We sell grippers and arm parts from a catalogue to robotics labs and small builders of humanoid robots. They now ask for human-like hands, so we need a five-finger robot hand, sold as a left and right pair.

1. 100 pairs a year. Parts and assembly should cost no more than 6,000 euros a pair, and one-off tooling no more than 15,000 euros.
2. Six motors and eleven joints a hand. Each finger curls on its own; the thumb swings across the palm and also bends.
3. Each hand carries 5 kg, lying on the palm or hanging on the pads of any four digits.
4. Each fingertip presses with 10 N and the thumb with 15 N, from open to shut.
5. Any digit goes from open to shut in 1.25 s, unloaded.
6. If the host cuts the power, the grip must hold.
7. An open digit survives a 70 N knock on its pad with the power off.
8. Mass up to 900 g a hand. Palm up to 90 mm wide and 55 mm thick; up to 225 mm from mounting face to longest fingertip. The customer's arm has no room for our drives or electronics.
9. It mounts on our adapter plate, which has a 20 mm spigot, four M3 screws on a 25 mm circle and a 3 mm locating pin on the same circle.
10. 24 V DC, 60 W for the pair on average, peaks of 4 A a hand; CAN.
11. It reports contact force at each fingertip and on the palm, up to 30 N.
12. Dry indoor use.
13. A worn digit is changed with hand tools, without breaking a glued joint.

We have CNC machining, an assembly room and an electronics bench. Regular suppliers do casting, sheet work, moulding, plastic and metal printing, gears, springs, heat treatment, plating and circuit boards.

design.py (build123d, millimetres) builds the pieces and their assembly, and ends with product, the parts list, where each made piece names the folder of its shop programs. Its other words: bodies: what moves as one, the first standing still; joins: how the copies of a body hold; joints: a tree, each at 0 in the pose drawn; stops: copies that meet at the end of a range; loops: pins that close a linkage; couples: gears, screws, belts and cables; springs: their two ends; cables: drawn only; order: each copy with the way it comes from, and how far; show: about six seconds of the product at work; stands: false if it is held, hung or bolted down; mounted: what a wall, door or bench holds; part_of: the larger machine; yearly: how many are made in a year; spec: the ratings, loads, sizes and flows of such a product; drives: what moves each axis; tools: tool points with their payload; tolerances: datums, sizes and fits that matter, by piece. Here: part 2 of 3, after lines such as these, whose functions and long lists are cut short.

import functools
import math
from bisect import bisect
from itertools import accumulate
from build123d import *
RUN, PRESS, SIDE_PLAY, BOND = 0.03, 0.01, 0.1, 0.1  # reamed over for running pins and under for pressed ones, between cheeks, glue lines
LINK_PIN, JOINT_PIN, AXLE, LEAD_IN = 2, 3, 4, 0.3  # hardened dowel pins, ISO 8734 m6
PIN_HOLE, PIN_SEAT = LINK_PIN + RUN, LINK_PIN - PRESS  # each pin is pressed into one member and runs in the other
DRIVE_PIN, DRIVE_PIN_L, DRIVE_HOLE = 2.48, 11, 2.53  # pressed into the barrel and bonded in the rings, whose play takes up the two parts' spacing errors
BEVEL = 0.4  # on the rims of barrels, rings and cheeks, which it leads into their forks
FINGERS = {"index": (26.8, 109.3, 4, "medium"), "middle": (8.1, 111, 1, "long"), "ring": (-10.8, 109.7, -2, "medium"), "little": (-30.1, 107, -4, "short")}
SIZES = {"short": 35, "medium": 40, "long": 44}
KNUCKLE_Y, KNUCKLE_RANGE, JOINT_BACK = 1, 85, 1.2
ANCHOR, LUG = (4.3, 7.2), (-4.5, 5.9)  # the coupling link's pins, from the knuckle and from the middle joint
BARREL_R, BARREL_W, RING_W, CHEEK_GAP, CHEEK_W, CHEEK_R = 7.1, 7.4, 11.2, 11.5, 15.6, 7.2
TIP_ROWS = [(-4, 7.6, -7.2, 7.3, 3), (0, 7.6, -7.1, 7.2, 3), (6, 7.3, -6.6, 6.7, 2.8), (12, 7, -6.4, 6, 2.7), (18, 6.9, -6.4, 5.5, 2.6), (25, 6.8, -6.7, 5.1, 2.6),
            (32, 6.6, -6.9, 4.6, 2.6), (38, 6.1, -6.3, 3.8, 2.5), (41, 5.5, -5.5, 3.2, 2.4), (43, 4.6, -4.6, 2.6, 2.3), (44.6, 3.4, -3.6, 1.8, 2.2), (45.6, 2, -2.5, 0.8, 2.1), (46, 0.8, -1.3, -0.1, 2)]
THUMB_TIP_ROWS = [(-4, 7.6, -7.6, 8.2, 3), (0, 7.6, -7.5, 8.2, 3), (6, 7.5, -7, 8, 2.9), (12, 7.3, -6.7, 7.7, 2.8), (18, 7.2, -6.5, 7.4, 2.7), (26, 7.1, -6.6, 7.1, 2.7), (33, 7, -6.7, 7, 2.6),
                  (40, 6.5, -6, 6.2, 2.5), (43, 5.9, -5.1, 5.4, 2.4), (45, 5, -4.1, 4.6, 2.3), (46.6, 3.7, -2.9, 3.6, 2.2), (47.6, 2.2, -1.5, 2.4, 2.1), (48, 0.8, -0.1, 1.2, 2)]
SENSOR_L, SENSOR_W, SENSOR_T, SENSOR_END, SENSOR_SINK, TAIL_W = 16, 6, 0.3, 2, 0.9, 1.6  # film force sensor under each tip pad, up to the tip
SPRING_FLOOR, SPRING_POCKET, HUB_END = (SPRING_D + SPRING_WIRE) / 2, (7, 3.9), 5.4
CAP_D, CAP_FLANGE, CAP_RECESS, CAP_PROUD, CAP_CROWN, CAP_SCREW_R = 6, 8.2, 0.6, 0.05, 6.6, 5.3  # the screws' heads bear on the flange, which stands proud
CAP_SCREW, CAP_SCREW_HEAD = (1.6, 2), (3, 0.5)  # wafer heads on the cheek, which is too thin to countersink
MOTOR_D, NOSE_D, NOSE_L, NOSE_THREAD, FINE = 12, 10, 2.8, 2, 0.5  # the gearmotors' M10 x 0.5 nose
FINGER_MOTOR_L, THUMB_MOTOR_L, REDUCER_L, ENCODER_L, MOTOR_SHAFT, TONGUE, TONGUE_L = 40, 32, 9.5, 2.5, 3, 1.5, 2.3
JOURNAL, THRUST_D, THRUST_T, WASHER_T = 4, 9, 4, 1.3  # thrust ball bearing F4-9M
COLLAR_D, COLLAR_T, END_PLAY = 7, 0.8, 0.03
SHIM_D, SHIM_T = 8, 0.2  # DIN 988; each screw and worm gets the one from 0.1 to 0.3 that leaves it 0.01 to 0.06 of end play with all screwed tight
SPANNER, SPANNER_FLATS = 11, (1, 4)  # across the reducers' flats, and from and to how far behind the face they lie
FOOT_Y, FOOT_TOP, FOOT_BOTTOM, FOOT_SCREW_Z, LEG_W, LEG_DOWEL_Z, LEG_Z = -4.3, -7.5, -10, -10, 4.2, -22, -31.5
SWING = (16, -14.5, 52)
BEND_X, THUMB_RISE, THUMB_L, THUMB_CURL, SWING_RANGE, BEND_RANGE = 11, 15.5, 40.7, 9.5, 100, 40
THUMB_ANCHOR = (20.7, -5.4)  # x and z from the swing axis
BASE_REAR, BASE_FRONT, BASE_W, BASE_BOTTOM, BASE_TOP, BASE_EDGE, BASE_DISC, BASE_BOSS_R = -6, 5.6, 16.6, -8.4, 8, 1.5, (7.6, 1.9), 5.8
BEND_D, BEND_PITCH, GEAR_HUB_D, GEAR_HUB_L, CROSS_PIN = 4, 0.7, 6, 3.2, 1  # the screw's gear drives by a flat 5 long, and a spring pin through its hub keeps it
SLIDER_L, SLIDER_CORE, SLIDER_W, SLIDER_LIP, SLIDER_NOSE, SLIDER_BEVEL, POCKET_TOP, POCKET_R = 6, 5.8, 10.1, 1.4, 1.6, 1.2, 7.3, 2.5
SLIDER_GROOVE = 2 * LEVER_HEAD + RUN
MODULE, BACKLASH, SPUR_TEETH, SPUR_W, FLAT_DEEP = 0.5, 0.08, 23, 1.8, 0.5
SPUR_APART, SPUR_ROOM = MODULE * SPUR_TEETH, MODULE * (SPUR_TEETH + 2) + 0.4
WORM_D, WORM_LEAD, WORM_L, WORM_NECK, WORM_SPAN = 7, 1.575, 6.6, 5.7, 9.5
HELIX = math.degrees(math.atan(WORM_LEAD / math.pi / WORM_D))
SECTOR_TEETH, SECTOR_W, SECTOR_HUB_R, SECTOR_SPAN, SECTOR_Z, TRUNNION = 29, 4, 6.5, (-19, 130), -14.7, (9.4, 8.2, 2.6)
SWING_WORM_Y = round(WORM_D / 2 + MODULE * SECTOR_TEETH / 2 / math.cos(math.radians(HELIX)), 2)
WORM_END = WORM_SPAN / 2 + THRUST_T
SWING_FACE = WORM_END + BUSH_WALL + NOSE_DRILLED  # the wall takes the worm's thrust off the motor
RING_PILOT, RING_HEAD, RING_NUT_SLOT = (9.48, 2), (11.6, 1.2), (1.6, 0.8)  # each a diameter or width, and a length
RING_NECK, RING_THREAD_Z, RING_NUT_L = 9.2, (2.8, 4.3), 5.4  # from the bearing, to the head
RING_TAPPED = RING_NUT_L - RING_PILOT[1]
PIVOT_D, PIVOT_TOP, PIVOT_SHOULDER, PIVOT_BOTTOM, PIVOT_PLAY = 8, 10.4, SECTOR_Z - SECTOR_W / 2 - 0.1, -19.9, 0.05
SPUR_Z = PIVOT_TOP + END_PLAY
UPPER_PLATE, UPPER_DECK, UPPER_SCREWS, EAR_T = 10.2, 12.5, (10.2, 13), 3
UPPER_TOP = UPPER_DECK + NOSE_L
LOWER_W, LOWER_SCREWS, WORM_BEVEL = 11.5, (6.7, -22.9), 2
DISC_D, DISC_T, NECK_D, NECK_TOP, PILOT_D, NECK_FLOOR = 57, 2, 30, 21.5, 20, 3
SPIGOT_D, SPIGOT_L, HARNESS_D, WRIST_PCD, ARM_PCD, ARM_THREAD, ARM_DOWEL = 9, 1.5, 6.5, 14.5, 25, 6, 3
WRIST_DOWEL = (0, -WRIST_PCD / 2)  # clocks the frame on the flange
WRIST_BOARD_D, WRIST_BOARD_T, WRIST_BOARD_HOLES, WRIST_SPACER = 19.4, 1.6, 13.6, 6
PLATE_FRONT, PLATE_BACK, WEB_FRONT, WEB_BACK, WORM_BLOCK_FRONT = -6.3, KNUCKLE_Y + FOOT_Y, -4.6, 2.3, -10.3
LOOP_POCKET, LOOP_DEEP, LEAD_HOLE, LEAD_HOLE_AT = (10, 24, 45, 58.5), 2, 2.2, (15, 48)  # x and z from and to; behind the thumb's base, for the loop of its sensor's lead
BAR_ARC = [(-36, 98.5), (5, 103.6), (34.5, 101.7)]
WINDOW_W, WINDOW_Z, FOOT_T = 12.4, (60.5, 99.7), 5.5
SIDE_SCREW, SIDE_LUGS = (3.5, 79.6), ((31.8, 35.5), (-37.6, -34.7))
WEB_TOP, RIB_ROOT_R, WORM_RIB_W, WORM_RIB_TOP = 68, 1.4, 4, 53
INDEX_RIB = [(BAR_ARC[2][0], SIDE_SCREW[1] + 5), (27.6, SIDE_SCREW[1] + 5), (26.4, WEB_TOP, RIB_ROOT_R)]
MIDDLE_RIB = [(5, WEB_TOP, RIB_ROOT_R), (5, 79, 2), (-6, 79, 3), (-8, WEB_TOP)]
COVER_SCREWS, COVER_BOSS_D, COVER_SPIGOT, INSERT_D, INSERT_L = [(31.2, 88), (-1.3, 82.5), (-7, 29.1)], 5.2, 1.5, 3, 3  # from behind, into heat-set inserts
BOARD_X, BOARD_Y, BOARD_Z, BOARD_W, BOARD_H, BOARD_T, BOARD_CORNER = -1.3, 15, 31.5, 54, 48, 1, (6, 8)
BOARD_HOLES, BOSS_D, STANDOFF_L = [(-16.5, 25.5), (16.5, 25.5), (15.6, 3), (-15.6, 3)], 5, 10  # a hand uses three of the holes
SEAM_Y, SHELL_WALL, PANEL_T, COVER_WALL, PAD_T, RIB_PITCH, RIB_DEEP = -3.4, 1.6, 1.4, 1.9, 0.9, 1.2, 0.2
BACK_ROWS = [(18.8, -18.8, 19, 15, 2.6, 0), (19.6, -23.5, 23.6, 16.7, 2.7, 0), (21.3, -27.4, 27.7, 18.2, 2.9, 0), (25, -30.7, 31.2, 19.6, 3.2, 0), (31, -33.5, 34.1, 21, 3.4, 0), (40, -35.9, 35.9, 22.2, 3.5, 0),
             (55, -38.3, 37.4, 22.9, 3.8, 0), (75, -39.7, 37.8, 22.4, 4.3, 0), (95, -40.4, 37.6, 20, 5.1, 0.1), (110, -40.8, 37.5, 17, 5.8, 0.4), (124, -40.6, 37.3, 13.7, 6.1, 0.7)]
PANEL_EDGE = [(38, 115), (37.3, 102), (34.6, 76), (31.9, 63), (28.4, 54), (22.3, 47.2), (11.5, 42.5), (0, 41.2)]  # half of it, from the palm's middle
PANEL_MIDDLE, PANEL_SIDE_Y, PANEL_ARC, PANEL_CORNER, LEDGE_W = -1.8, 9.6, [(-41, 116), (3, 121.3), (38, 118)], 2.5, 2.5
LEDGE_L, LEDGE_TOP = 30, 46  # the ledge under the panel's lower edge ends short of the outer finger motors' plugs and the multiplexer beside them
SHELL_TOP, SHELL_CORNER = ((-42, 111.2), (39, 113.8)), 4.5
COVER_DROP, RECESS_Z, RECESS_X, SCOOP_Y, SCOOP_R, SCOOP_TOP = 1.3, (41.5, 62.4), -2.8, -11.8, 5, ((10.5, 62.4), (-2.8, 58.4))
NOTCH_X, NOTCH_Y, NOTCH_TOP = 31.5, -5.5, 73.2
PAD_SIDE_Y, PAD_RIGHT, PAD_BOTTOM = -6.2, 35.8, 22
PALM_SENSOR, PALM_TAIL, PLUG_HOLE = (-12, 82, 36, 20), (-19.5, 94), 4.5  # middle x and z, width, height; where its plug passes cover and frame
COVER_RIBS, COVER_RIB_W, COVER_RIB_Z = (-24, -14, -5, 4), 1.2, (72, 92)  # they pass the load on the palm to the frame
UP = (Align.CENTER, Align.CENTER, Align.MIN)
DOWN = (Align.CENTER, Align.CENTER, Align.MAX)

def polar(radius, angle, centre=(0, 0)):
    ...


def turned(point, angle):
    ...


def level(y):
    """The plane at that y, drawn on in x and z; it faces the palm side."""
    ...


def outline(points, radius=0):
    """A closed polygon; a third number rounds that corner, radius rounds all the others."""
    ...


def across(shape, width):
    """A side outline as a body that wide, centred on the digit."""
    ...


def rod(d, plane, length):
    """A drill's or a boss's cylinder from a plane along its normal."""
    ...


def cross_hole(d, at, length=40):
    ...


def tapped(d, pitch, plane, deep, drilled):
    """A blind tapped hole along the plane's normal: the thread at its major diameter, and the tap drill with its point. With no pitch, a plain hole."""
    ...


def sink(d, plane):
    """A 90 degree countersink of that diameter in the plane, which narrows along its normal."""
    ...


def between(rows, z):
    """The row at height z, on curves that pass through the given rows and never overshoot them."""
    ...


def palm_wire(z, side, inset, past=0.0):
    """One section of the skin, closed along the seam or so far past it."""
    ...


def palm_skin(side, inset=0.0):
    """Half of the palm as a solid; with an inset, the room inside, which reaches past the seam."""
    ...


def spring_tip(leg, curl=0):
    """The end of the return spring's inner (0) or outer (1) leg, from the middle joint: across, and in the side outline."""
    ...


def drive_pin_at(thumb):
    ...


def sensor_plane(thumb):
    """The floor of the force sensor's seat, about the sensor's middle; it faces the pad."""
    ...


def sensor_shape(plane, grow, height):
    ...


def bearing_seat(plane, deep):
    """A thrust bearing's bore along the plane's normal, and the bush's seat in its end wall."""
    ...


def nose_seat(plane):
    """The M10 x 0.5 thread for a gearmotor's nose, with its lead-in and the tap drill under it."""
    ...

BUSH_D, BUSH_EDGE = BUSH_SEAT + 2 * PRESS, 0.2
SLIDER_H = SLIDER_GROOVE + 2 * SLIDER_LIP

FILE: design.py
def make_thumb_nut():
    """About its thread and the middle of its grooves; +x looks at the bend axis."""
    with BuildPart() as nut:
        with BuildSketch(Plane.YZ.offset(-SLIDER_L / 2)) as lips:  # bevelled to pass the pocket's corners
            Rectangle(SLIDER_W, SLIDER_H)
            chamfer(lips.vertices(), SLIDER_BEVEL)
            Rectangle(SLIDER_W, SLIDER_GROOVE, mode=Mode.SUBTRACT)
        extrude(amount=SLIDER_L / 2 + SLIDER_NOSE)
        Box(SLIDER_L, SLIDER_CORE, SLIDER_H)
        Cylinder(BEND_D / 2, SLIDER_H, mode=Mode.SUBTRACT)
    return nut.part


BEND_COLLAR, BEND_THREAD = PIVOT_BOTTOM - THRUST_T - SHIM_T, (BASE_BOTTOM - 0.8, POCKET_TOP - 0.3)
BEND_TOP, CROSS_PIN_Z = SPUR_Z + SPUR_W + GEAR_HUB_L, SPUR_Z + SPUR_W + GEAR_HUB_L / 2


def make_thumb_screw():
    """On the swing axis. A grip pulls its collar up against the shim and the thrust bearing under the base; the other way it hangs on its gear."""
    r, neck, collar, end = BEND_D / 2, MOTOR_SHAFT / 2, COLLAR_D / 2, BEND_COLLAR - COLLAR_T
    with BuildPart() as screw:
        with BuildSketch(Plane.XZ):
            add(outline([(0, end), (collar - BEVEL, end), (collar, end + BEVEL), (collar, BEND_COLLAR), (r, BEND_COLLAR), (r, BEND_THREAD[1] - r + neck), (neck, BEND_THREAD[1]),
                         (neck, BEND_TOP - LEAD_IN), (neck - LEAD_IN, BEND_TOP), (0, BEND_TOP)]))
        revolve(axis=Axis.Z)
        with Locations((MOTOR_SHAFT - FLAT_DEEP, 0, SPUR_Z - 0.3)):  # flat for the gear
            Box(MOTOR_SHAFT, MOTOR_SHAFT, 10, align=UP, mode=Mode.SUBTRACT)
        add(cross_hole(CROSS_PIN, (0, CROSS_PIN_Z)), mode=Mode.SUBTRACT)
    return screw.part


def gear_outline(teeth, helix=0.0, shift=0.0):
    """Involute teeth of 20 degrees, one of them on +x; the cutter stands back by shift."""
    pitch = MODULE * teeth / 2 / math.cos(math.radians(helix))
    base, root, tip = pitch * math.cos(math.radians(20)), pitch - 1.25 * MODULE + shift, pitch + MODULE + 0.8 * shift + 0.04 * bool(helix)
    involute = lambda r: math.tan(a := math.acos(min(base / r, 1))) - a
    half = lambda r: math.degrees(math.pi / 2 / teeth + (shift * math.tan(math.radians(20)) - BACKLASH / 2) / pitch + involute(pitch) - involute(r) + (0.05 / root if r == root else 0))
    radii, edges = [root, (root + pitch + shift) / 2, pitch + shift, tip], []
    for k in range(teeth):
        at, step = k * 360 / teeth, 360 / teeth
        rise, fall = [polar(r, at - half(r)) for r in radii], [polar(r, at + half(r)) for r in radii[::-1]]
        flanks = [Edge.make_spline([Vector(p) for p in points], parameters=[0, 1, 2, 3]) for points in (rise, fall)]
        edges += [flanks[0], Edge.make_line(rise[-1], fall[0]), flanks[1], Edge.make_line(fall[-1], polar(root, at + step - half(root)))]
    return Wire(edges)


SECTOR_R = SWING_WORM_Y - WORM_D / 2
SECTOR_RIM, THROAT_R = SECTOR_R + 1.5 * MODULE, WORM_D / 2 - MODULE


def throat(z):
    """How far the worm's flanks stand back from the sector, so far from its middle plane."""
    return math.hypot(WORM_D / 2, z) - WORM_D / 2


def make_sector_blank():
    """A hub with the part of a throated rim that carries teeth."""
    long, wide, corner = TRUNNION
    with BuildPart() as blank:
        with BuildSketch():
            add(outline([(0, 0), polar(20, SECTOR_SPAN[0]), polar(30, sum(SECTOR_SPAN) / 2), polar(20, SECTOR_SPAN[1])]))
            Circle(SECTOR_RIM, mode=Mode.INTERSECT)
            Circle(SECTOR_HUB_R)
            RectangleRounded(wide + BOND, long + BOND, corner + BOND / 2, mode=Mode.SUBTRACT)
        extrude(amount=SECTOR_W / 2, both=True)
        Torus(SWING_WORM_Y, THROAT_R, rotation=(0, 0, 180), mode=Mode.SUBTRACT)
    return blank.part


def make_swing_sector():
    twist = math.degrees(math.tan(math.radians(HELIX)) / SECTOR_R)
    sections = [Pos(0, 0, z) * Rot(0, 0, twist * z) * gear_outline(SECTOR_TEETH, HELIX, throat(z)) for z in (k * SECTOR_W / 4 for k in range(-2, 3))]
    with BuildPart() as sector:
        add(Solid.make_loft(sections))
        add(make_sector_blank(), mode=Mode.INTERSECT)
    return sector.part


def flatted(d):
    """A shaft's section with one flat, towards +x."""
    with BuildSketch() as shape:
        Circle(d / 2)
        with Locations((d - FLAT_DEEP, 0)):
            Rectangle(d, d, mode=Mode.SUBTRACT)
    return shape.sketch


def make_spur_gear(hub=False):
    """The pinion on the bend motor, or with its hub the gear on the thumb's screw; z = 0 is its underside."""
    with BuildPart() as spur:
        extrude(Face(gear_outline(SPUR_TEETH)), amount=SPUR_W)
        if hub:
            Cylinder(GEAR_HUB_D / 2, SPUR_W + GEAR_HUB_L, align=UP)
            chamfer(spur.edges().sort_by(Axis.Z)[-1], LEAD_IN)
            add(cross_hole(CROSS_PIN, (0, CROSS_PIN_Z - SPUR_Z)), mode=Mode.SUBTRACT)
        with BuildSketch():
            offset(flatted(MOTOR_SHAFT), RUN / 2, kind=Kind.INTERSECTION)
        extrude(amount=SPUR_W + GEAR_HUB_L, mode=Mode.SUBTRACT)
    return spur.part


WORM_BOTTOM, WORM_TOP = -WORM_END - 3, SWING_FACE - 0.4


def make_worm():
    """Right-handed, one start; the driven end points to +z, and a groove passes +x at z = 0."""
    tip, root, r = WORM_D / 2 + MODULE, WORM_D / 2 - 1.25 * MODULE, JOURNAL / 2
    half = lambda radius: WORM_LEAD / 4 + (radius - WORM_D / 2) * math.tan(math.radians(20))
    section = Plane.XZ * outline([(root, -half(root)), (tip + 0.2, -half(tip + 0.2)), (tip + 0.2, half(tip + 0.2)), (root, half(root))])
    groove = Solid.sweep(section, Wire([Edge.make_helix(WORM_LEAD, WORM_LEAD, root)]), is_frenet=True)
    with BuildPart() as worm:
        with BuildSketch(Plane.XZ):
            add(outline([(0, WORM_BOTTOM), (r - LEAD_IN, WORM_BOTTOM), (r, WORM_BOTTOM + LEAD_IN), (r, -WORM_SPAN / 2), (WORM_NECK / 2, -WORM_SPAN / 2), (WORM_NECK / 2, -WORM_L / 2), (tip, -WORM_L / 2), (tip, WORM_L / 2),
                         (WORM_NECK / 2, WORM_L / 2), (WORM_NECK / 2, WORM_SPAN / 2), (r, WORM_SPAN / 2), (r, WORM_TOP - LEAD_IN), (r - LEAD_IN, WORM_TOP), (0, WORM_TOP)]))
        revolve(axis=Axis.Z, revolution_arc=360)
        for turn in range(-3, 3):
            add(Pos(0, 0, (turn + 0.25) * WORM_LEAD) * Rot(0, 0, 90) * groove, mode=Mode.SUBTRACT)
        with Locations((0, 0, WORM_TOP)):
            Box(10, TONGUE + 0.1, TONGUE_L, align=DOWN, mode=Mode.SUBTRACT)
    return worm.part


def make_ring_nut():
    """M10 x 0.5, tightened on its head by a screwdriver. It is the swing worm's far journal, centred by its pilot; z = 0 bears on the thrust bearing."""
    bore, pilot, relief, head, top = (JOURNAL + RUN) / 2, RING_PILOT[0] / 2, RING_NECK / 2, RING_HEAD[0] / 2, RING_NUT_L + RING_HEAD[1]
    start, end = RING_THREAD_Z
    with BuildPart() as nut:
        with BuildSketch(Plane.XZ):
            add(outline([(bore + BUSH_EDGE, 0), (pilot - LEAD_IN, 0), (pilot, LEAD_IN), (pilot, RING_PILOT[1]), (relief, RING_PILOT[1]), (relief, start), (NOSE_D / 2, start), (NOSE_D / 2, end), (relief, end),
                         (relief, RING_NUT_L), (head, RING_NUT_L), (head, top - LEAD_IN), (head - LEAD_IN, top), (bore, top), (bore, BUSH_EDGE)]))
        revolve(axis=Axis.Z)
        with Locations((0, 0, top)):
            Box(2 * NOSE_D, *RING_NUT_SLOT, align=DOWN, mode=Mode.SUBTRACT)
    return nut.part


SEAT_Y = PLATE_FRONT - SWING[1]  # where the thumb's two brackets sit on the frame, from the swing axis


def make_upper_bracket():
    """About the swing axis."""
    half, end, front, bottom = WINDOW_W / 2 - RUN, UPPER_SCREWS[0] + 2.2, SEAT_Y - EAR_T, BASE_TOP + PIVOT_PLAY
    with BuildPart() as bracket:
        with BuildSketch(Plane.XY.offset(bottom)):
            add(outline([(-6.2, -6.2, 6), (6.2, -6.2, 6), (6.2, front - 1.8, 2), (8, front), (8, SEAT_Y), (-8, SEAT_Y), (-8, front), (-6.2, front - 1.8, 2)]))
            Circle(PIVOT_D / 2, mode=Mode.SUBTRACT)
        extrude(amount=UPPER_PLATE - bottom)
        with BuildSketch(Plane.XY.offset(UPPER_PLATE)):  # two ears, and the deck that lies in the frame's window
            add(outline([(-end, front), (end, front), (end, SEAT_Y), (half, SEAT_Y), (half, SPUR_APART + half, 6), (-half, SPUR_APART + half, 6), (-half, SEAT_Y), (-end, SEAT_Y)]))
            Circle(SPUR_ROOM / 2, mode=Mode.SUBTRACT)
            with Locations((0, SPUR_APART)):
                Circle(half - 0.2)
                Circle(NOSE_D / 2, mode=Mode.SUBTRACT)
        extrude(amount=UPPER_TOP - UPPER_PLATE)
        add([block(-9, 9, SEAT_Y, 20, 0, UPPER_DECK), rod(SPUR_ROOM, Plane((0, SPUR_APART, 0)), UPPER_DECK), sink(PIVOT_D + 2 * LEAD_IN, Plane.XY.offset(bottom))], mode=Mode.SUBTRACT)
        add([rod(2.2, into_back(way * UPPER_SCREWS[0], UPPER_SCREWS[1], 0), SEAT_Y) for way in (1, -1)], mode=Mode.SUBTRACT)
    return bracket.part


def make_lower_bracket():
    """Carries the thumb's lower pivot, and lies in a slot of the frame."""
    top, half, (screw_x, screw_z) = PIVOT_SHOULDER, LOWER_W / 2, LOWER_SCREWS
    with BuildPart() as bracket:
        with BuildSketch(Plane.XY.offset(top)):
            add(outline([(-half, -half, 5.5), (half, -half, 5.5), (half, SEAT_Y), (-half, SEAT_Y)]))
            Circle(PIVOT_D / 2, mode=Mode.SUBTRACT)
        extrude(amount=PIVOT_BOTTOM + 0.2 - top)
        add([block(-half, half, SEAT_Y - EAR_T, SEAT_Y, screw_z, top), block(-screw_x - 2.1, screw_x + 2.1, SEAT_Y - EAR_T, SEAT_Y, screw_z - 2, screw_z + 2)])
        chamfer(bracket.faces().sort_by(Axis.Z)[-1].edges().sort_by(Axis.Y)[-1], WORM_BEVEL)  # clears the worm and its bearings
        add([sink(PIVOT_D + 2 * BUSH_EDGE, Plane((0, 0, top), z_dir=(0, 0, -1))), *(rod(2.2, into_back(way * screw_x, screw_z, 0), SEAT_Y) for way in (1, -1))], mode=Mode.SUBTRACT)
    return bracket.part


# ---------------------------------------------------------------- palm and wrist

def on_finger(name, x, z):
    """Where a point of a finger's frame lies in the hand's x and z."""
    knuckle_x, knuckle_z, fan, _ = FINGERS[name]
    dx, dz = turned((x, z), -fan)
    return knuckle_x + dx, knuckle_z + dz


def into_back(x, z, y):
    return Plane((x, y, z), z_dir=(0, 1, 0))


def arc_topped(arc, drop, rest):
    """An outline whose top is an arc, lowered by drop."""
    top = [(x, z - drop) for x, z in arc]
    with BuildSketch() as shape:
        with BuildLine():
            ThreePointArc(*top)
            Polyline(top[2], *rest, top[0])
        make_face()
    return shape.sketch


def above(arc, drop):
    """All that lies over an arc, which is drawn on past both sides of the palm."""
    whole = Edge.make_three_point_arc(*arc)
    centre, radius = whole.arc_center, whole.radius
    ends = [(x, centre.Y + math.sqrt(radius ** 2 - (x - centre.X) ** 2)) for x in (-46, 0, 46)]
    return arc_topped(ends, drop, [(46, 140), (-46, 140)])


def through(shape, y0, y1):
    """An outline in x and z as a body from y0 to y1."""
    with BuildPart() as body:
        with BuildSketch(level(y1)):
            add(shape)
        extrude(amount=y1 - y0)
    return body.part


def block(x0, x1, y0, y1, z0, z1):
    return Solid.make_box(x1 - x0, y1 - y0, z1 - z0, Plane((x0, y0, z0)))


WORM_AT = (SWING[0], SWING[1] + SWING_WORM_Y, SWING[2] + SECTOR_Z)
WORM_BLOCK = (SWING[0] - SWING_FACE, SWING[0] + WORM_END + SHIM_T + RING_NUT_L, WORM_AT[2] - 6, WORM_AT[2] + 6)  # x from and to, z from and to
WORM_BORE_L = WORM_BLOCK[1] - SWING[0] + WORM_END  # from the ring nut's end of the block
BAR_BOTTOM = 94
COVER_SEATS = ((PLATE_FRONT + COVER_SPIGOT, PLATE_BACK),) * 2 + ((WORM_BLOCK_FRONT, PLATE_BACK),)  # y of each boss of the cover, and of its screw's head

@functools.cache
def make_frame():
    x0, x1, z0, z1 = WORM_BLOCK
    foot_top, right, (lug_x, lug_z) = NECK_TOP + FOOT_T, BAR_ARC[2][0], COVER_SCREWS[2]
    window = lambda width, bottom, top: through(outline([(SWING[0] + x * width / 2, z) for x, z in ((-1, bottom), (1, bottom), (1, top), (-1, top))], 1.4), -20, 20)
    with BuildPart() as frame:
        plate = arc_topped(BAR_ARC, 0, [(right, NOTCH_TOP + 3), (NOTCH_X - 2.1, NOTCH_TOP + 3), (NOTCH_X - 2.1, 62), (-6, 62), (-6, 53), (-22, 53), (BAR_ARC[0][0], 70)])
        add(through(plate, PLATE_FRONT, PLATE_BACK))
        add(block(-45, -33.5, -10, PLATE_FRONT + 1.3, 50, BAR_BOTTOM), mode=Mode.SUBTRACT)  # step for the cover's corner
        web = outline([(x0, z1 - 1), (x1, z1 - 1), (NOTCH_X - 2.1, 50), (NOTCH_X - 2.1, NOTCH_TOP + 3), (right, NOTCH_TOP + 3), *INDEX_RIB, *MIDDLE_RIB, (-8, 53), (x0, z1 + 0.5)])
        add(through(web, WEB_FRONT, WEB_BACK))  # web behind the thumb
        add([block(x0, x1, WORM_BLOCK_FRONT, WEB_BACK, z0, z1), block(x0, x0 + WORM_RIB_W, WORM_BLOCK_FRONT, PLATE_BACK, foot_top, WORM_RIB_TOP)])
        add(through(outline([(5, NECK_TOP), (17, NECK_TOP), (25, 26.5), (25, z0), (5, z0)]), PLATE_FRONT, WEB_BACK))
        add(block(-11, 12, WORM_BLOCK_FRONT, 8.6, NECK_TOP, foot_top))
        add(through(outline([(lug_x - 3, foot_top - 1), (lug_x + 3, foot_top - 1), (lug_x + 3, lug_z + 2, 2), (lug_x - 3, lug_z + 2, 2)]), *COVER_SEATS[2]))  # lug for the cover's lowest screw
        add([rod(BOSS_D, into_back(BOARD_X + x, BOARD_Z + z, PLATE_BACK), BOARD_Y - STANDOFF_L - PLATE_BACK) for x, z in BOARD_HOLES[:3]])
        add([block(a, b, PLATE_BACK - 0.9, SIDE_SCREW[0] + 2.5, SIDE_SCREW[1] - 1.6 if a > 0 else SIDE_SCREW[1] - 4, SIDE_SCREW[1] + 5) for a, b in SIDE_LUGS])
        add(block(*SIDE_LUGS[0], PLATE_BACK, SIDE_SCREW[0] + 2.5, SIDE_SCREW[1] - 2.6, SIDE_SCREW[1]))
        add([window(WINDOW_W, *WINDOW_Z), window(SPUR_ROOM + 1.2, SWING[2] + SPUR_Z - 0.6, SWING[2] + UPPER_DECK + 0.5)], mode=Mode.SUBTRACT)  # for the bend motor and its gear
        add([block(SWING[0] - 7, SWING[0] + 7, -20, WORM_AT[1] - 5, foot_top, z1), block(SWING[0] - LOWER_W / 2 - RUN, SWING[0] + LOWER_W / 2 + RUN, -20, PLATE_FRONT, foot_top, z1)], mode=Mode.SUBTRACT)  # room for the sector and the lower bracket
        left, end = Plane((x0, *WORM_AT[1:]), z_dir=(1, 0, 0)), Plane((x1, *WORM_AT[1:]), z_dir=(-1, 0, 0))
        add([*nose_seat(left), *nose_seat(end), rod(NOSE_D, end, RING_TAPPED), rod(NOSE_D - FINE, end, RING_NUT_L + LEAD_IN), *bearing_seat(end, WORM_BORE_L)], mode=Mode.SUBTRACT)
        with BuildSketch(level(WEB_FRONT + LOOP_DEEP)):  # pocket for the loop of the thumb's lead, and its way through the web
            with Locations((sum(LOOP_POCKET[:2]) / 2, sum(LOOP_POCKET[2:]) / 2)):
                RectangleRounded(LOOP_POCKET[1] - LOOP_POCKET[0], LOOP_POCKET[3] - LOOP_POCKET[2], 3.1)
        extrude(amount=LOOP_DEEP, mode=Mode.SUBTRACT)
        for d, spot, front, back in ((LEAD_HOLE, LEAD_HOLE_AT, WEB_FRONT + LOOP_DEEP, WEB_BACK), (PLUG_HOLE, PALM_TAIL, PLATE_FRONT, PLATE_BACK)):
            add([rod(d, into_back(*spot, front), back - front), sink(d + 2 * LEAD_IN, into_back(*spot, front)), sink(d + 2 * LEAD_IN, into_back(*spot, back).reverse())], mode=Mode.SUBTRACT)
        for name in FINGERS:
            screw, dowel, leg = (into_back(*on_finger(name, 0, z), PLATE_FRONT) for z in (FOOT_SCREW_Z, LEG_DOWEL_Z, LEG_Z))
            add([rod(2.2, screw, 3), sink(4.5, screw), rod(PIN_HOLE, dowel, 3), rod(1.8, leg, 3), rod(3.3, leg, 1.5)], mode=Mode.SUBTRACT)
        add([rod(2, into_back(SWING[0] + x, SWING[2] + z, PLATE_FRONT), 9) for x, z in BRACKET_SCREWS], mode=Mode.SUBTRACT)
        add([rod(2.4, into_back(x, z, y), 9) for (x, z), (y, _) in zip(COVER_SCREWS, COVER_SEATS)], mode=Mode.SUBTRACT)
        add([rod(COVER_BOSS_D + 0.4, into_back(x, z, PLATE_FRONT), COVER_SPIGOT) for x, z in COVER_SCREWS[:2]], mode=Mode.SUBTRACT)
        add([tapped(2, 0.4, Plane((BOARD_X + x, BOARD_Y - STANDOFF_L, BOARD_Z + z), z_dir=(0, -1, 0)), 3.8, 4.5) for x, z in BOARD_HOLES[:3]], mode=Mode.SUBTRACT)
        add([rod(2, Plane((a - 0.1, *SIDE_SCREW), z_dir=(1, 0, 0)), b - a + 0.2) for a, b in SIDE_LUGS], mode=Mode.SUBTRACT)
        under, dowel = Plane.XY.offset(NECK_TOP), Plane((*WRIST_DOWEL, NECK_TOP))
        add([rod(SPIGOT_D, under, SPIGOT_L + 0.2), rod(HARNESS_D, under, FOOT_T), tapped(PIN_HOLE, 0, dowel, 4, 4), sink(PIN_HOLE + 2 * LEAD_IN, dowel)], mode=Mode.SUBTRACT)
        add([tapped(2.5, 0.45, Plane((*polar(WRIST_PCD / 2, 45 + 90 * k), NECK_TOP)), 6.5, 7.4) for k in range(4)], mode=Mode.SUBTRACT)
    return frame.part


BRACKET_SCREWS = [(way * x, z) for x, z in (UPPER_SCREWS, LOWER_SCREWS) for way in (1, -1)]


def make_wrist_flange():
    floor = NECK_TOP - NECK_FLOOR
    with BuildPart() as flange:
        with BuildSketch(Plane.XZ):
            add(outline([(PILOT_D / 2 + 0.5, 0), (DISC_D / 2 - 0.3, 0), (DISC_D / 2, 0.3), (DISC_D / 2, DISC_T - 0.3), (DISC_D / 2 - 0.3, DISC_T), (NECK_D / 2, DISC_T, 0.5), (NECK_D / 2, BACK_ROWS[0][0] - 0.1), (NECK_D / 2 - 1.5, BACK_ROWS[0][0] - 0.1),
                         (NECK_D / 2 - 1.5, NECK_TOP), (SPIGOT_D / 2 - 0.01, NECK_TOP), (SPIGOT_D / 2 - 0.01, NECK_TOP + SPIGOT_L - 0.3), (SPIGOT_D / 2 - 0.31, NECK_TOP + SPIGOT_L), (HARNESS_D / 2, NECK_TOP + SPIGOT_L),
                         (HARNESS_D / 2, floor), (PILOT_D / 2, floor), (PILOT_D / 2, 0.5)]))
        revolve(axis=Axis.Z)
        add([rod(2.7, Plane((*polar(WRIST_PCD / 2, 45 + 90 * k), floor)), NECK_FLOOR) for k in range(4)], mode=Mode.SUBTRACT)
        add([rod(2, Plane((x, 0, floor)), NECK_FLOOR) for x in (WRIST_BOARD_HOLES / 2, -WRIST_BOARD_HOLES / 2)], mode=Mode.SUBTRACT)
        add([tapped(3, 0.5, Plane((*polar(ARM_PCD / 2, 45 + 90 * k), 0)), ARM_THREAD, ARM_THREAD + 1.5) for k in range(4)], mode=Mode.SUBTRACT)  # to the arm's adapter
        add([tapped(ARM_DOWEL, 0, arm := Plane((0, ARM_PCD / 2, 0)), ARM_THREAD, ARM_THREAD), sink(ARM_DOWEL + 2 * LEAD_IN, arm)], mode=Mode.SUBTRACT)  # H7, for its locating pin as in ISO 9409-1
        add([rod(PIN_SEAT, dowel := Plane((*WRIST_DOWEL, NECK_TOP), z_dir=(0, 0, -1)), NECK_FLOOR), sink(PIN_SEAT + 2 * LEAD_IN, dowel)], mode=Mode.SUBTRACT)
    return flange.part


def panel_room(grow):
    """The shield that the back panel takes out of the back."""
    edge = [(x + grow, z - grow * (z < 55)) for x, z in PANEL_EDGE[:-1]] + [(0, PANEL_EDGE[-1][1] - grow)]
    curve = [(PANEL_MIDDLE + x, z) for x, z in edge] + [(PANEL_MIDDLE - x, z) for x, z in edge[-2::-1]]
    with BuildSketch() as shape:
        with BuildLine():
            Spline(*curve)
            Polyline(curve[-1], (curve[-1][0], 130), (curve[0][0], 130), curve[0])
        make_face()
    return through(shape.sketch, PANEL_SIDE_Y - grow, 40)


def side_screw_planes():
    _, left, right, *_ = between(BACK_ROWS, SIDE_SCREW[1])
    return [Plane((right - 0.3, *SIDE_SCREW), z_dir=(-1, 0, 0)), Plane((left + 0.3, *SIDE_SCREW), z_dir=(1, 0, 0))]


@functools.cache
def make_back_shell():
    (left, left_z), (right, right_z) = SHELL_TOP
    with BuildPart() as ledge:  # the panel is bonded on it
        add(palm_skin(1, PANEL_T + BOND))
        add(palm_skin(1, PANEL_T + 1.3), mode=Mode.SUBTRACT)
        add(panel_room(LEDGE_W), mode=Mode.INTERSECT)
        add([panel_room(-LEDGE_W), block(-50, 50, 0, 40, LEDGE_TOP, 82), block(-50, 50, 0, 40, 92, 130)], mode=Mode.SUBTRACT)
        add([block(-50, PANEL_MIDDLE - LEDGE_L / 2, 0, 40, 0, LEDGE_TOP + 1), block(PANEL_MIDDLE + LEDGE_L / 2, 50, 0, 40, 0, LEDGE_TOP + 1)], mode=Mode.SUBTRACT)
    with BuildPart() as shell:
        add(palm_skin(1))
        add([palm_skin(1, SHELL_WALL), panel_room(BOND)], mode=Mode.SUBTRACT)
        add(ledge.part)
        add(through(outline([(left, left_z), (right, right_z), (right, 130), (left, 130)]), -10, 40), mode=Mode.SUBTRACT)
        for x, top in ((left - 1, left_z + 0.1), (right - 6, right_z - 0.1)):  # rounded corners beside the knuckles
            with BuildSketch(Plane.YZ.offset(x)):
                add(outline([(SEAM_Y - 1, top - 9), (SEAM_Y + 9, top - 9), (SEAM_Y + 9, top + 1), (SEAM_Y - 1, top + 1)]))
                add(outline([(SEAM_Y - 0.05, top - 10), (SEAM_Y + 10, top - 10), (SEAM_Y + 10, top + 0.15), (SEAM_Y - 0.05, top + 0.15, SHELL_CORNER)]), mode=Mode.SUBTRACT)
            extrude(amount=7, mode=Mode.SUBTRACT)
        add([rod(NECK_D - 2.6, Plane.XY, NECK_TOP + 1), block(1.3 - NECK_D / 2, NECK_D / 2 - 1.3, -10, 0, 0, NECK_TOP + 1)], mode=Mode.SUBTRACT)  # it slides over the neck from behind
        add(block(-39.7, 36.4, -10, 6.5, 100, 120), mode=Mode.SUBTRACT)  # room for the outer knuckles' screw heads
        for plane, seat in zip(side_screw_planes(), (SIDE_LUGS[0][1], SIDE_LUGS[1][0])):
            add(rod(5, plane.offset(0.5), abs(plane.origin.X - seat) - 0.5))
            add([sink(4.5, plane), rod(2.2, plane, 4)], mode=Mode.SUBTRACT)
    return shell.part


@functools.cache
def make_back_panel():
    with BuildSketch() as top:
        with Locations((PANEL_MIDDLE, 80)):
            Rectangle(2 * PANEL_EDGE[0][0] + 0.3, 100)
        add(above(PANEL_ARC, 0), mode=Mode.SUBTRACT)
        fillet(top.vertices().sort_by(Axis.Y)[2:], PANEL_CORNER)
    with BuildPart() as panel:
        add(palm_skin(1))
        add(palm_skin(1, PANEL_T), mode=Mode.SUBTRACT)
        add(panel_room(0), mode=Mode.INTERSECT)
        add(through(top.sketch, 0, 40), mode=Mode.INTERSECT)
    return panel.part


def thumb_recess(grow):
    """The scoop, the opening and the notch that the thumb moves in."""
    (z0, z1), x = RECESS_Z, RECESS_X - grow
    with BuildPart() as scoop:
        add(through(outline([(x, z0 - grow, SCOOP_R + grow), (60, z0 - grow), (60, z1 + grow), (SCOOP_TOP[0][0], z1 + grow, 8 + grow), (x, SCOOP_TOP[1][1] + grow, SCOOP_R + grow - 1.5)]), -40, SCOOP_Y + grow))
        fillet(scoop.faces().sort_by(Axis.Y)[-1].edges().filter_by(lambda e: e.center().X < 59), 2.8 + grow)
        add(block(SWING[0] - 8.6 - grow, 60, -40, 0, z0 - grow, z1 + grow))
    with BuildPart() as notch:
        add(through(outline([(NOTCH_X - 0.8 - grow, z1 - 2), (60, z1 - 2), (60, NOTCH_TOP + 2), (NOTCH_X + 1.4 - grow, NOTCH_TOP + 2)]), -40, 0))
        add(across(outline([(-40, z1 - 2), (NOTCH_Y + grow, z1 - 2), (NOTCH_Y + grow, NOTCH_TOP + grow, 5 + grow), (-40, NOTCH_TOP + grow)]), 130), mode=Mode.INTERSECT)
    return scoop.part + notch.part


def pad_room(grow):
    """The patch of the palm that its pad covers."""
    (z0, z1), rim, g = RECESS_Z, 1 - grow, grow
    edge = [(-46, PAD_BOTTOM - g), (22, PAD_BOTTOM - g, 10), (30.6 + g, 27 - g, 8), (33.7 + g, z0 - rim), (RECESS_X - rim, z0 - rim, SCOOP_R + rim), (RECESS_X - rim, SCOOP_TOP[1][1] + rim, SCOOP_R - 1.5 + rim),
            (SCOOP_TOP[0][0] - 3, z1 + rim, 4), (NOTCH_X - 0.5 - rim, z1 + rim, 1), (NOTCH_X + 1.2 - rim, NOTCH_TOP + rim, 1.5), (PAD_RIGHT + g, NOTCH_TOP + rim + 0.4, 0.8), (PAD_RIGHT + g, 110), (-46, 110)]
    with BuildSketch() as shape:
        add(outline(edge))
        add(above(BAR_ARC, COVER_DROP + 1.8 - g), mode=Mode.SUBTRACT)
    return through(shape.sketch, -40, PAD_SIDE_Y + g)


def sensor_patch(grow):
    x, z, width, height = PALM_SENSOR
    return block(x - width / 2 - grow, x + width / 2 + grow, -40, SEAM_Y, z - height / 2 - grow, z + height / 2 + grow)


@functools.cache
def make_palm_cover():
    x0, x1, z0, z1 = WORM_BLOCK
    swing = lambda d, bottom, top: rod(d, Plane((*SWING[:2], SWING[2] + bottom)), top - bottom)
    with BuildPart() as room:
        add(palm_skin(-1, COVER_WALL))
        add([thumb_recess(1.2), through(above(BAR_ARC, COVER_DROP + 1.3), -40, 10)], mode=Mode.SUBTRACT)
        add([block(x - COVER_RIB_W / 2, x + COVER_RIB_W / 2, -40, PLATE_FRONT - 0.1, *COVER_RIB_Z) for x in COVER_RIBS], mode=Mode.SUBTRACT)
    with BuildPart() as cover:
        add(palm_skin(-1))
        add(pad_room(BOND).cut(palm_skin(-1, PAD_T + BOND)), mode=Mode.SUBTRACT)
        add([thumb_recess(0), through(above(BAR_ARC, COVER_DROP), -40, 10), block(-50, 50, SEAM_Y - BOND, 0, 0, 130)], mode=Mode.SUBTRACT)
        add(room.part, mode=Mode.SUBTRACT)
        add(block(BAR_ARC[0][0] - 0.2, BAR_ARC[2][0] + 0.2, PLATE_FRONT - 0.1, 0, BAR_BOTTOM - 0.3, 110), mode=Mode.SUBTRACT)  # round the knuckle bar
        add([block(x0 - 3, x1 + 0.3, WORM_BLOCK_FRONT - 0.3, 0, z0, RECESS_Z[1] - 8), block(x0 - 3, NOTCH_X - 1.5, WORM_BLOCK_FRONT - 0.3, 0, RECESS_Z[1] - 9, NOTCH_TOP - 5)], mode=Mode.SUBTRACT)
        add(block(x1, x1 + RING_HEAD[1] + 0.3, WORM_AT[1] - 4.8, 0, RECESS_Z[0] - 2, z1), mode=Mode.SUBTRACT)  # for the ring nut's head
        add(block(x0, NOTCH_X - 2.5, SCOOP_Y + 0.2, 0, RECESS_Z[1] - 0.1, NOTCH_TOP - 5), mode=Mode.SUBTRACT)  # for the heads of the motor bracket's screws
        for width, bottom in ((2 * BASE_BOSS_R + 0.6, RECESS_Z[0] - 2), (SPUR_ROOM + 0.3, RECESS_Z[1] - 0.5)):  # the thumb's boss and its gear pass the ledges
            with BuildSketch(Plane.XY.offset(bottom)):
                with Locations((SWING[0], SWING[1] + 10)):
                    SlotCenterToCenter(20, width, rotation=90)
            extrude(amount=2.5, mode=Mode.SUBTRACT)
        add(rod(NECK_D - 2.6, Plane.XY, NECK_TOP + 1), mode=Mode.SUBTRACT)
        teeth = swing(2 * SECTOR_RIM + 0.5, SECTOR_Z - SECTOR_W / 2 - 0.3, SECTOR_Z + SECTOR_W / 2 + 0.3)
        add(teeth & block(0, 40, SWING[1] - 3.7, 0, 0, 60), mode=Mode.SUBTRACT)  # the swing sector's end teeth come near the wall
        add(rod(MOTOR_D + 0.2, Plane((x0, *WORM_AT[1:]), z_dir=(-1, 0, 0)), THUMB_MOTOR_L - ENCODER_L - 0.2), mode=Mode.SUBTRACT)  # and so does the end of the swing motor
        for (x, z), (seat, _) in zip(COVER_SCREWS, COVER_SEATS):  # bosses for the inserts; the upper two are spigots in the frame
            face = Plane((x, seat, z), z_dir=(0, -1, 0))
            add(rod(COVER_BOSS_D, face, 12) & palm_skin(-1, PAD_T + 0.5).fuse(rod(COVER_BOSS_D + 1, face, 3)))
            add(rod(INSERT_D, face, INSERT_L + 0.6), mode=Mode.SUBTRACT)
        add(rod(PLUG_HOLE, into_back(*PALM_TAIL, -20), 20), mode=Mode.SUBTRACT)  # for the sensor's plug
    return cover.part


@functools.cache
def ribbed_skin():
    """The front of the palm with level ribs."""
    count = round((BAR_ARC[1][1] - 1 - PAD_BOTTOM) / RIB_PITCH * 3)
    return Solid.make_loft([palm_wire(PAD_BOTTOM - 0.3 + k * RIB_PITCH / 3, -1, (0 if k % 3 else RIB_DEEP) - 0.1) for k in range(count)], ruled=True)


def palm_pad_room():
    """The pad's underside, with the shallow pocket for its sensor."""
    return palm_skin(-1, PAD_T).fuse(palm_skin(-1, PAD_T - 0.15) & sensor_patch(0.3))


@functools.cache
def make_palm_pad():
    with BuildPart() as pad:
        add(ribbed_skin())
        add(pad_room(0), mode=Mode.INTERSECT)
        add(palm_pad_room(), mode=Mode.SUBTRACT)
    return pad.part


def make_main_board():
    """In its own plane: x across the palm, y up from its lower edge; the parts face the back of the hand."""
    (cut_x, cut_y), half = BOARD_CORNER, BOARD_W / 2
    with BuildPart() as board:
        with BuildSketch():
            add(outline([(cut_x - half, 0), (half - cut_x, 0), (half, cut_y), (half, BOARD_H), (-half, BOARD_H), (-half, cut_y)]))
            with Locations(*BOARD_HOLES):
                Circle(1.1, mode=Mode.SUBTRACT)
        extrude(amount=BOARD_T)
    return board.part


def make_wrist_board():
    with BuildPart() as board:
        with BuildSketch():
            Circle(WRIST_BOARD_D / 2)
            with Locations((WRIST_BOARD_HOLES / 2, 0), (-WRIST_BOARD_HOLES / 2, 0)):
                Circle(1.1, mode=Mode.SUBTRACT)
        extrude(amount=WRIST_BOARD_T)
    return board.part


# ---------------------------------------------------------------- bought parts

@functools.cache
def make_palm_sensor():
    """A film 0.2 thick, which takes the curve of the cover."""
    with BuildPart() as film:
        add(palm_skin(-1, PAD_T - 0.12))
        add(sensor_patch(0), mode=Mode.INTERSECT)
        add(palm_skin(-1, PAD_T + 0.08), mode=Mode.SUBTRACT)
    return film.part


def make_tip_sensor():
    return sensor_shape(Plane.XY, 0, SENSOR_T)


def make_gearmotor(length):
    """Planetary reducer, motor and encoder. z = 0 is the face behind the threaded nose, which points to +z."""
    r, nose, seam, cap = MOTOR_D / 2, NOSE_D / 2, -REDUCER_L, ENCODER_L - length
    with BuildPart() as case:
        with BuildSketch(Plane.XZ):
            add(outline([(0, -length), (r - 1.2, -length), (r - 0.9, 0.3 - length), (r - 0.9, cap), (r - 0.5, cap), (r, cap + 0.5), (r, seam - 0.2), (r - 0.3, seam - 0.2), (r - 0.3, seam + 0.2), (r, seam + 0.2), (r, 0), (nose, 0), (nose, NOSE_THREAD),
                         (nose - 0.55, NOSE_THREAD), (nose - 0.55, NOSE_L), (2.5, NOSE_L), (2.5, 0.2), (MOTOR_SHAFT / 2 + RUN, 0.2), (MOTOR_SHAFT / 2 + RUN, -4), (0, -4)]))
        revolve(axis=Axis.Z)
        add([block(x, x + 1, -r, r, -SPANNER_FLATS[1], -SPANNER_FLATS[0]) for x in (SPANNER / 2, -SPANNER / 2 - 1)], mode=Mode.SUBTRACT)
    return case.part


def make_motor_shaft(flat=False):
    """The reducer's output: a tongue for a slotted shaft, with a lead-in, or a flat for a gear."""
    start, end = (NOSE_L + 0.2, UPPER_TOP - SPUR_Z) if flat else (0.3, 0.3 + TONGUE_L)
    with BuildPart() as shaft:
        with Locations((0, 0, -3.95)):
            Cylinder(MOTOR_SHAFT / 2, start + 3.95, align=UP)
        with BuildSketch(Plane.XY.offset(start)):
            if flat:
                add(flatted(MOTOR_SHAFT))
            else:
                Circle(MOTOR_SHAFT / 2)
                Rectangle(MOTOR_SHAFT, TONGUE, mode=Mode.INTERSECT)
        extrude(amount=end - start)
        chamfer(shaft.edges().group_by(Axis.Z)[-1].filter_by(GeomType.CIRCLE if flat else GeomType.LINE), 0.2)
    return shaft.part


def make_thrust_washer(turning):
    """Thrust ball bearing F4-9M on z = 0: its housing washer, or the caged balls with the shaft washer over them."""
    with BuildPart() as washer:
        with BuildSketch(Plane.XZ):
            r, outside, cage = JOURNAL / 2, THRUST_D / 2, THRUST_T - WASHER_T
            add(outline([(r + 0.1, WASHER_T), (outside - 0.3, WASHER_T), (outside - 0.3, cage), (outside - 0.1, cage), (outside - 0.1, THRUST_T), (r, THRUST_T), (r, cage), (r + 0.1, cage)] if turning else
                        [(r + 0.1, 0), (outside, 0), (outside, WASHER_T), (r + 0.1, WASHER_T)]))
        revolve(axis=Axis.Z)
    return washer.part


def make_insert():
    """M2, brass, heat-set; from z = 0 down."""
    with BuildPart() as insert:
        Cylinder(INSERT_D / 2, INSERT_L, align=DOWN)
        Cylinder(1, INSERT_L, align=DOWN, mode=Mode.SUBTRACT)
    return insert.part


def make_shim():
    """DIN 988, on z = 0."""
    with BuildPart() as shim:
        Cylinder(SHIM_D / 2, SHIM_T, align=UP)
        Cylinder((JOURNAL + 2 * RUN) / 2, SHIM_T, align=UP, mode=Mode.SUBTRACT)
    return shim.part


def make_spring_pin():
    """ISO 8752, about its middle, nearly closed by its hole."""
    with BuildPart() as pin:
        with BuildSketch():
            Circle(CROSS_PIN / 2 + 2 * PRESS)
            Circle(CROSS_PIN / 2 - 0.18, mode=Mode.SUBTRACT)
            Rectangle(CROSS_PIN, 0.1, align=(Align.MIN, Align.CENTER), mode=Mode.SUBTRACT)
        extrude(amount=GEAR_HUB_D / 2, both=True)
    return pin.part


def make_pin(d, length):
    """ISO 8734, from z = 0 to its length."""
    with BuildPart() as pin:
        Cylinder(d / 2, length, align=UP)
        chamfer(pin.edges().filter_by(GeomType.CIRCLE), d / 10)
    return pin.part


def make_screw(kind, d, length):
    """ISO 4762 cap, ISO 7045 pan or ISO 10642 countersunk; the shank points to -z from the face that bears."""
    r, key = d / 2, {1.6: 1.5, 2: 1.5, 2.5: 2}[d]
    tip = [(0, -length), (r - 0.12 * d, -length), (r, 0.12 * d - length)]
    wide = {1.6: 1.5, 2: 1.9, 2.5: 2.25}[d]
    head = {"ISO4762": [(r, 0), (wide, 0), (wide, 0.9 * d), (wide - 0.1, d), (0, d)], "ISO7045": [(r, 0), (d, 0), (d, 0.36 * d), (0.63 * d, 0.81 * d), (0, 0.81 * d)],
            "ISO10642": [(r, -0.62 * d), (1.12 * d, 0), (0, 0)]}[kind]
    with BuildPart() as screw:
        with BuildSketch(Plane.XZ):
            add(outline(tip + head))
        revolve(axis=Axis.Z)
        with BuildSketch(Plane.XY.offset(head[-1][1])):
            if kind == "ISO7045":
                Rectangle(1.1 * d, 0.25 * d)
                Rectangle(0.25 * d, 1.1 * d)
            else:
                RegularPolygon((key if kind == "ISO4762" else 1.3) / 2, 6, major_radius=False)
        extrude(amount=-0.45 * d, mode=Mode.SUBTRACT)
    return screw.part


def make_cap_screw():
    """A wafer head with a cross recess; the shank points to -z from the face that bears."""
    (d, length), (wide, high) = CAP_SCREW, CAP_SCREW_HEAD
    with BuildPart() as screw:
        with BuildSketch(Plane.XZ):
            add(outline([(0, -length), (d / 2 - 0.2, -length), (d / 2, 0.2 - length), (d / 2, 0), (wide / 2, 0), (wide / 2, high, 0.2), (0, high)]))
        revolve(axis=Axis.Z)
        with BuildSketch(Plane.XY.offset(high)):
            Rectangle(1.3, 0.4)
            Rectangle(0.4, 1.3)
        extrude(amount=-0.6, mode=Mode.SUBTRACT)
    return screw.part


def make_standoff():
    """M2, male and female, 3 across flats; it stands on z = 0."""
    with BuildPart() as standoff:
        with BuildSketch():
            RegularPolygon(1.5, 6, major_radius=False, rotation=30)
        extrude(amount=STANDOFF_L)
        Cylinder(1, 3, align=DOWN)
        with Locations((0, 0, STANDOFF_L)):
            Cylinder(1, 5, align=DOWN, mode=Mode.SUBTRACT)
    return standoff.part


def make_cable_bush():
    """Lines the way through flange and frame; z = 0 is the face of its collar that bears."""
    with BuildPart() as bush:
        Cylinder((HARNESS_D - BOND) / 2, NECK_FLOOR + FOOT_T, align=UP)
        Cylinder(HARNESS_D / 2 + 0.75, 0.6, align=DOWN)
        Cylinder((HARNESS_D - BOND) / 2 - 0.4, 30, mode=Mode.SUBTRACT)
    return bush.part


def make_spacer():
    with BuildPart() as spacer:
        Cylinder(1.9, WRIST_SPACER, align=UP)
        Cylinder(1.1, WRIST_SPACER, align=UP, mode=Mode.SUBTRACT)
    return spacer.part


# ---------------------------------------------------------------- where everything lies, what moves, and in which order it goes together

# The two hands are apart, each bolted to an arm of its own; what stands still in both is listed as the one body "palms"
# Every screw, nut, standoff and gearmotor nose goes in with medium thread lock; lead screws, worm, gears, bearings and running pins are greased.
# "glue" is retaining compound on the sector, the pinion and the drive pins' ends, where it sets once the axle is in; and adhesive under pads, sensors, panel and cable bush.
places, bodies, joins, joints, stops, loops, couples, drives, springs, cables, order, tools, flanges = {}, {"palms": []}, [], [], [], [], [], [], [], [], [], [], []
# A tip sensor's lead lies beside the link in an S, which the curling segment draws out: from the link's outer eye and towards the pad, the last place bonded
LEAD_D, LEAD_X, LEAD_WAVE = 0.5, 1.55, [(6.6, 0), (11.8, -4.4), (17.2, 2.8), (22.5, -0.8)]
PAYLOAD, GRIP_Z = 5, 33  # kg for each hand: on the palm, or hanging on the tip pads of any four of its digits, a quarter on each; where on the pad
ALONG_X, ALONG_MINUS_X = Rot(0, 90, 0), Rot(0, -90, 0)
FACING_FRONT = Rot(90, 0, 0)  # a screw whose head looks to the palm side
THUMB_ANCHOR_AT = turned((-THUMB_ANCHOR[1], THUMB_ANCHOR[0] - BEND_X), -THUMB_RISE)  # in the inner segment's frame
LINK_LENGTHS = {size: math.dist(ANCHOR, (JOINT_BACK + LUG[0], length + LUG[1])) for size, length in SIZES.items()}
LINK_LENGTHS["thumb"] = math.dist(THUMB_ANCHOR_AT, (turned(LUG, THUMB_CURL)[0], THUMB_L + turned(LUG, THUMB_CURL)[1]))


def put(piece, where, body="palms"):
    places.setdefault(piece, []).append(where)
    bodies.setdefault(body, []).append(copy := f"{piece}-{len(places[piece])}")
    return copy


def at(frame, x=0, y=0, z=0):
    return [round(v, 4) for v in (frame * Pos(x, y, z)).position]


def way(frame, x=0, y=0, z=0):
    return [round(v, 6) for v in ((frame * Pos(x, y, z)).position - frame.position).normalized()]


def step(copies, frame=None, direction=(0, 0, 1), travel=20):
    copies = [copies] if isinstance(copies, str) else list(copies)
    return {"put": copies, **({"from": way(frame, *direction), "travel": travel} if frame else {})}


def hinge(name, on, moves, frame, point=(0, 0, 0), axis=(1, 0, 0), **more):
    joints.append({"name": name, "type": "hinge", "on": on, "moves": moves, "at": at(frame, *point), "axis": way(frame, *axis), **more})


def cross_pin(d, length, frame, point, body):
    return put(f"Pin {d} x {length}", frame * Pos(-length / 2, *point) * ALONG_X, body)


def drive_pin(frame, thumb, body, barrel, shell):
    pin = put("Drive pin", frame * Pos(-DRIVE_PIN_L / 2, *drive_pin_at(thumb)) * ALONG_X, body)
    joins.extend([[pin, barrel, "press"], [pin, shell, "glue"]])
    return pin


def link_frame(frame, a, b, x=0):
    """Along a link from its eye at a to that at b; its y looks to the pad's side of a coupling link."""
    return frame * Plane((x, *a), x_dir=(0, b[0] - a[0], b[1] - a[1]), z_dir=(1, 0, 0)).location


def thrust_bearing(where, fixed, turning):
    return [put("Thrust bearing housing washer", where, fixed), put("Thrust bearing shaft washer", where, turning)]


def cable(d, finish, *points):
    """Each point: body, frame, place, direction."""
    cables.append({"d": d, "finish": finish, "through": [[body, at(frame, *place), way(frame, *heading)] for body, frame, place, heading in points]})


def pivot(frame, body, first_screw, axle, dimple=-105):
    """The steps that fit a knuckle's axle and its two caps with their screws. The far cap goes on first, and a stop punch presses the axle in until it lies in the middle."""
    sides = []
    for side, turn in ((-1, ALONG_MINUS_X), (1, ALONG_X)):
        cap = put("Pivot cap", frame * Pos(side * CHEEK_W / 2, 0, 0) * Rot(first_screw + dimple + 90 * side, 0, 0) * turn, body)
        screws = [put("Cap screw, thread lock", frame * Pos(side * (CHEEK_W / 2 + CAP_PROUD), *polar(CAP_SCREW_R, first_screw + 120 * k)) * turn, body) for k in range(3)]
        sides.append([step(cap, frame, (side, 0, 0), 8), step(screws, frame, (side, 0, 0), 8)])
    return [*sides[0], step(axle, frame, (1, 0, 0)), *sides[1]]

def digit(name, root, frame, size):
    """Two segments, their spring and their crossed link, hinged on the body root. Gives the inner shell, the steps that build them, the last steps, and the sensor's lead as far as its bond on the link."""
    thumb = size == "thumb"
    length = THUMB_L if thumb else SIZES[size]
    joint, curl, anchor = (0 if thumb else JOINT_BACK, length), THUMB_CURL * thumb, THUMB_ANCHOR_AT if thumb else ANCHOR
    tip, lug = frame * Pos(0, *joint) * Rot(curl, 0, 0), tuple(a + b for a, b in zip(joint, turned(LUG, curl)))
    inner, outer, link = f"{name} inner", f"{name} outer", f"{name} link"
    kind, suffix = ("Thumb", "") if thumb else ("Finger", f" {size}")
    shell, pad = put(f"{kind} inner shell{suffix}", frame, inner), put(f"{kind} inner pad{suffix}", frame, inner)
    tip_shell, tip_pad = put(f"{kind} outer shell", tip, outer), put(f"{kind} tip pad", tip, outer)
    _, seat_y, seat_z = sensor_plane(thumb).origin
    sensor, spring = put("Tip force sensor", tip * sensor_plane(thumb).location, outer), put("Return spring", tip, inner)
    bar, reach = link_frame(frame, anchor, lug), LINK_LENGTHS[size]
    coupler = put(f"Coupling link {size}", bar, link)
    joint_pin, lug_pin = cross_pin(JOINT_PIN, 14, frame, joint, inner), cross_pin(LINK_PIN, 8, tip, LUG, outer)
    joins.extend([[joint_pin, shell, "press"], [lug_pin, tip_shell, "press"], [sensor, tip_shell, "glue"], [pad, shell, "glue"], [tip_pad, tip_shell, "glue"]])
    springs.append({"copy": spring, "from": [inner, at(tip, *spring_tip(0))], "to": [outer, at(tip, *spring_tip(1))]})
    tools.append({"on": tip_pad, "at": at(tip, 0, between(THUMB_TIP_ROWS if thumb else TIP_ROWS, GRIP_Z)[2], GRIP_Z), "payload_kg": PAYLOAD / 4})
    clear = {"after": {f"{name} swing": 30}} if thumb else {}  # until it has swung so far, the thumb meets the palm's edge soon after 30 degrees of bend
    hinge(f"{name} {'bend' if thumb else 'knuckle'}", root, inner, frame, range=[0, BEND_RANGE if thumb else KNUCKLE_RANGE], **clear)
    hinge(coupled := f"{name} {'outer' if thumb else 'middle'} joint", inner, outer, tip)
    stops.append({"joint": coupled, "at": 0, "between": [tip_shell, shell]})
    hinge(f"{name} link pin", root, link, frame, (0, *anchor))
    loops.append({"between": [link, outer], "at": at(tip, 0, *LUG), "axis": way(frame, 1)})
    first = [step(shell), step(tip_shell, frame, (0, 0, 1), 20), step(spring, frame, (0, -1, 0), 15), step(joint_pin, frame, (1, 0, 0)), step(coupler, frame, (0, -1, 0), 25), step(lug_pin, frame, (1, 0, 0))]
    last = [step(sensor, tip, (0, -1, 0), 10), step(tip_pad, tip, (0, -1, 0), 15), step(pad, frame, (0, -1, 0), 15)]
    floor = (SPRING_FLOOR if thumb else 1.5) - 0.4
    groove = [(outer, tip, place, (0, 0, -1)) for place in ((0, seat_y - 0.15, seat_z - SENSOR_L / 2), (0, floor, 22), (0, floor, 10))]  # bonded
    lead = [*groove, (outer, tip, (0.7, -1.3, 3.6), (0.3, -0.5, -1)), *((link, bar, (reach - back, y, LEAD_X), (-1, 0, 0)) for back, y in LEAD_WAVE)]
    return shell, first, last, lead, (link, bar)
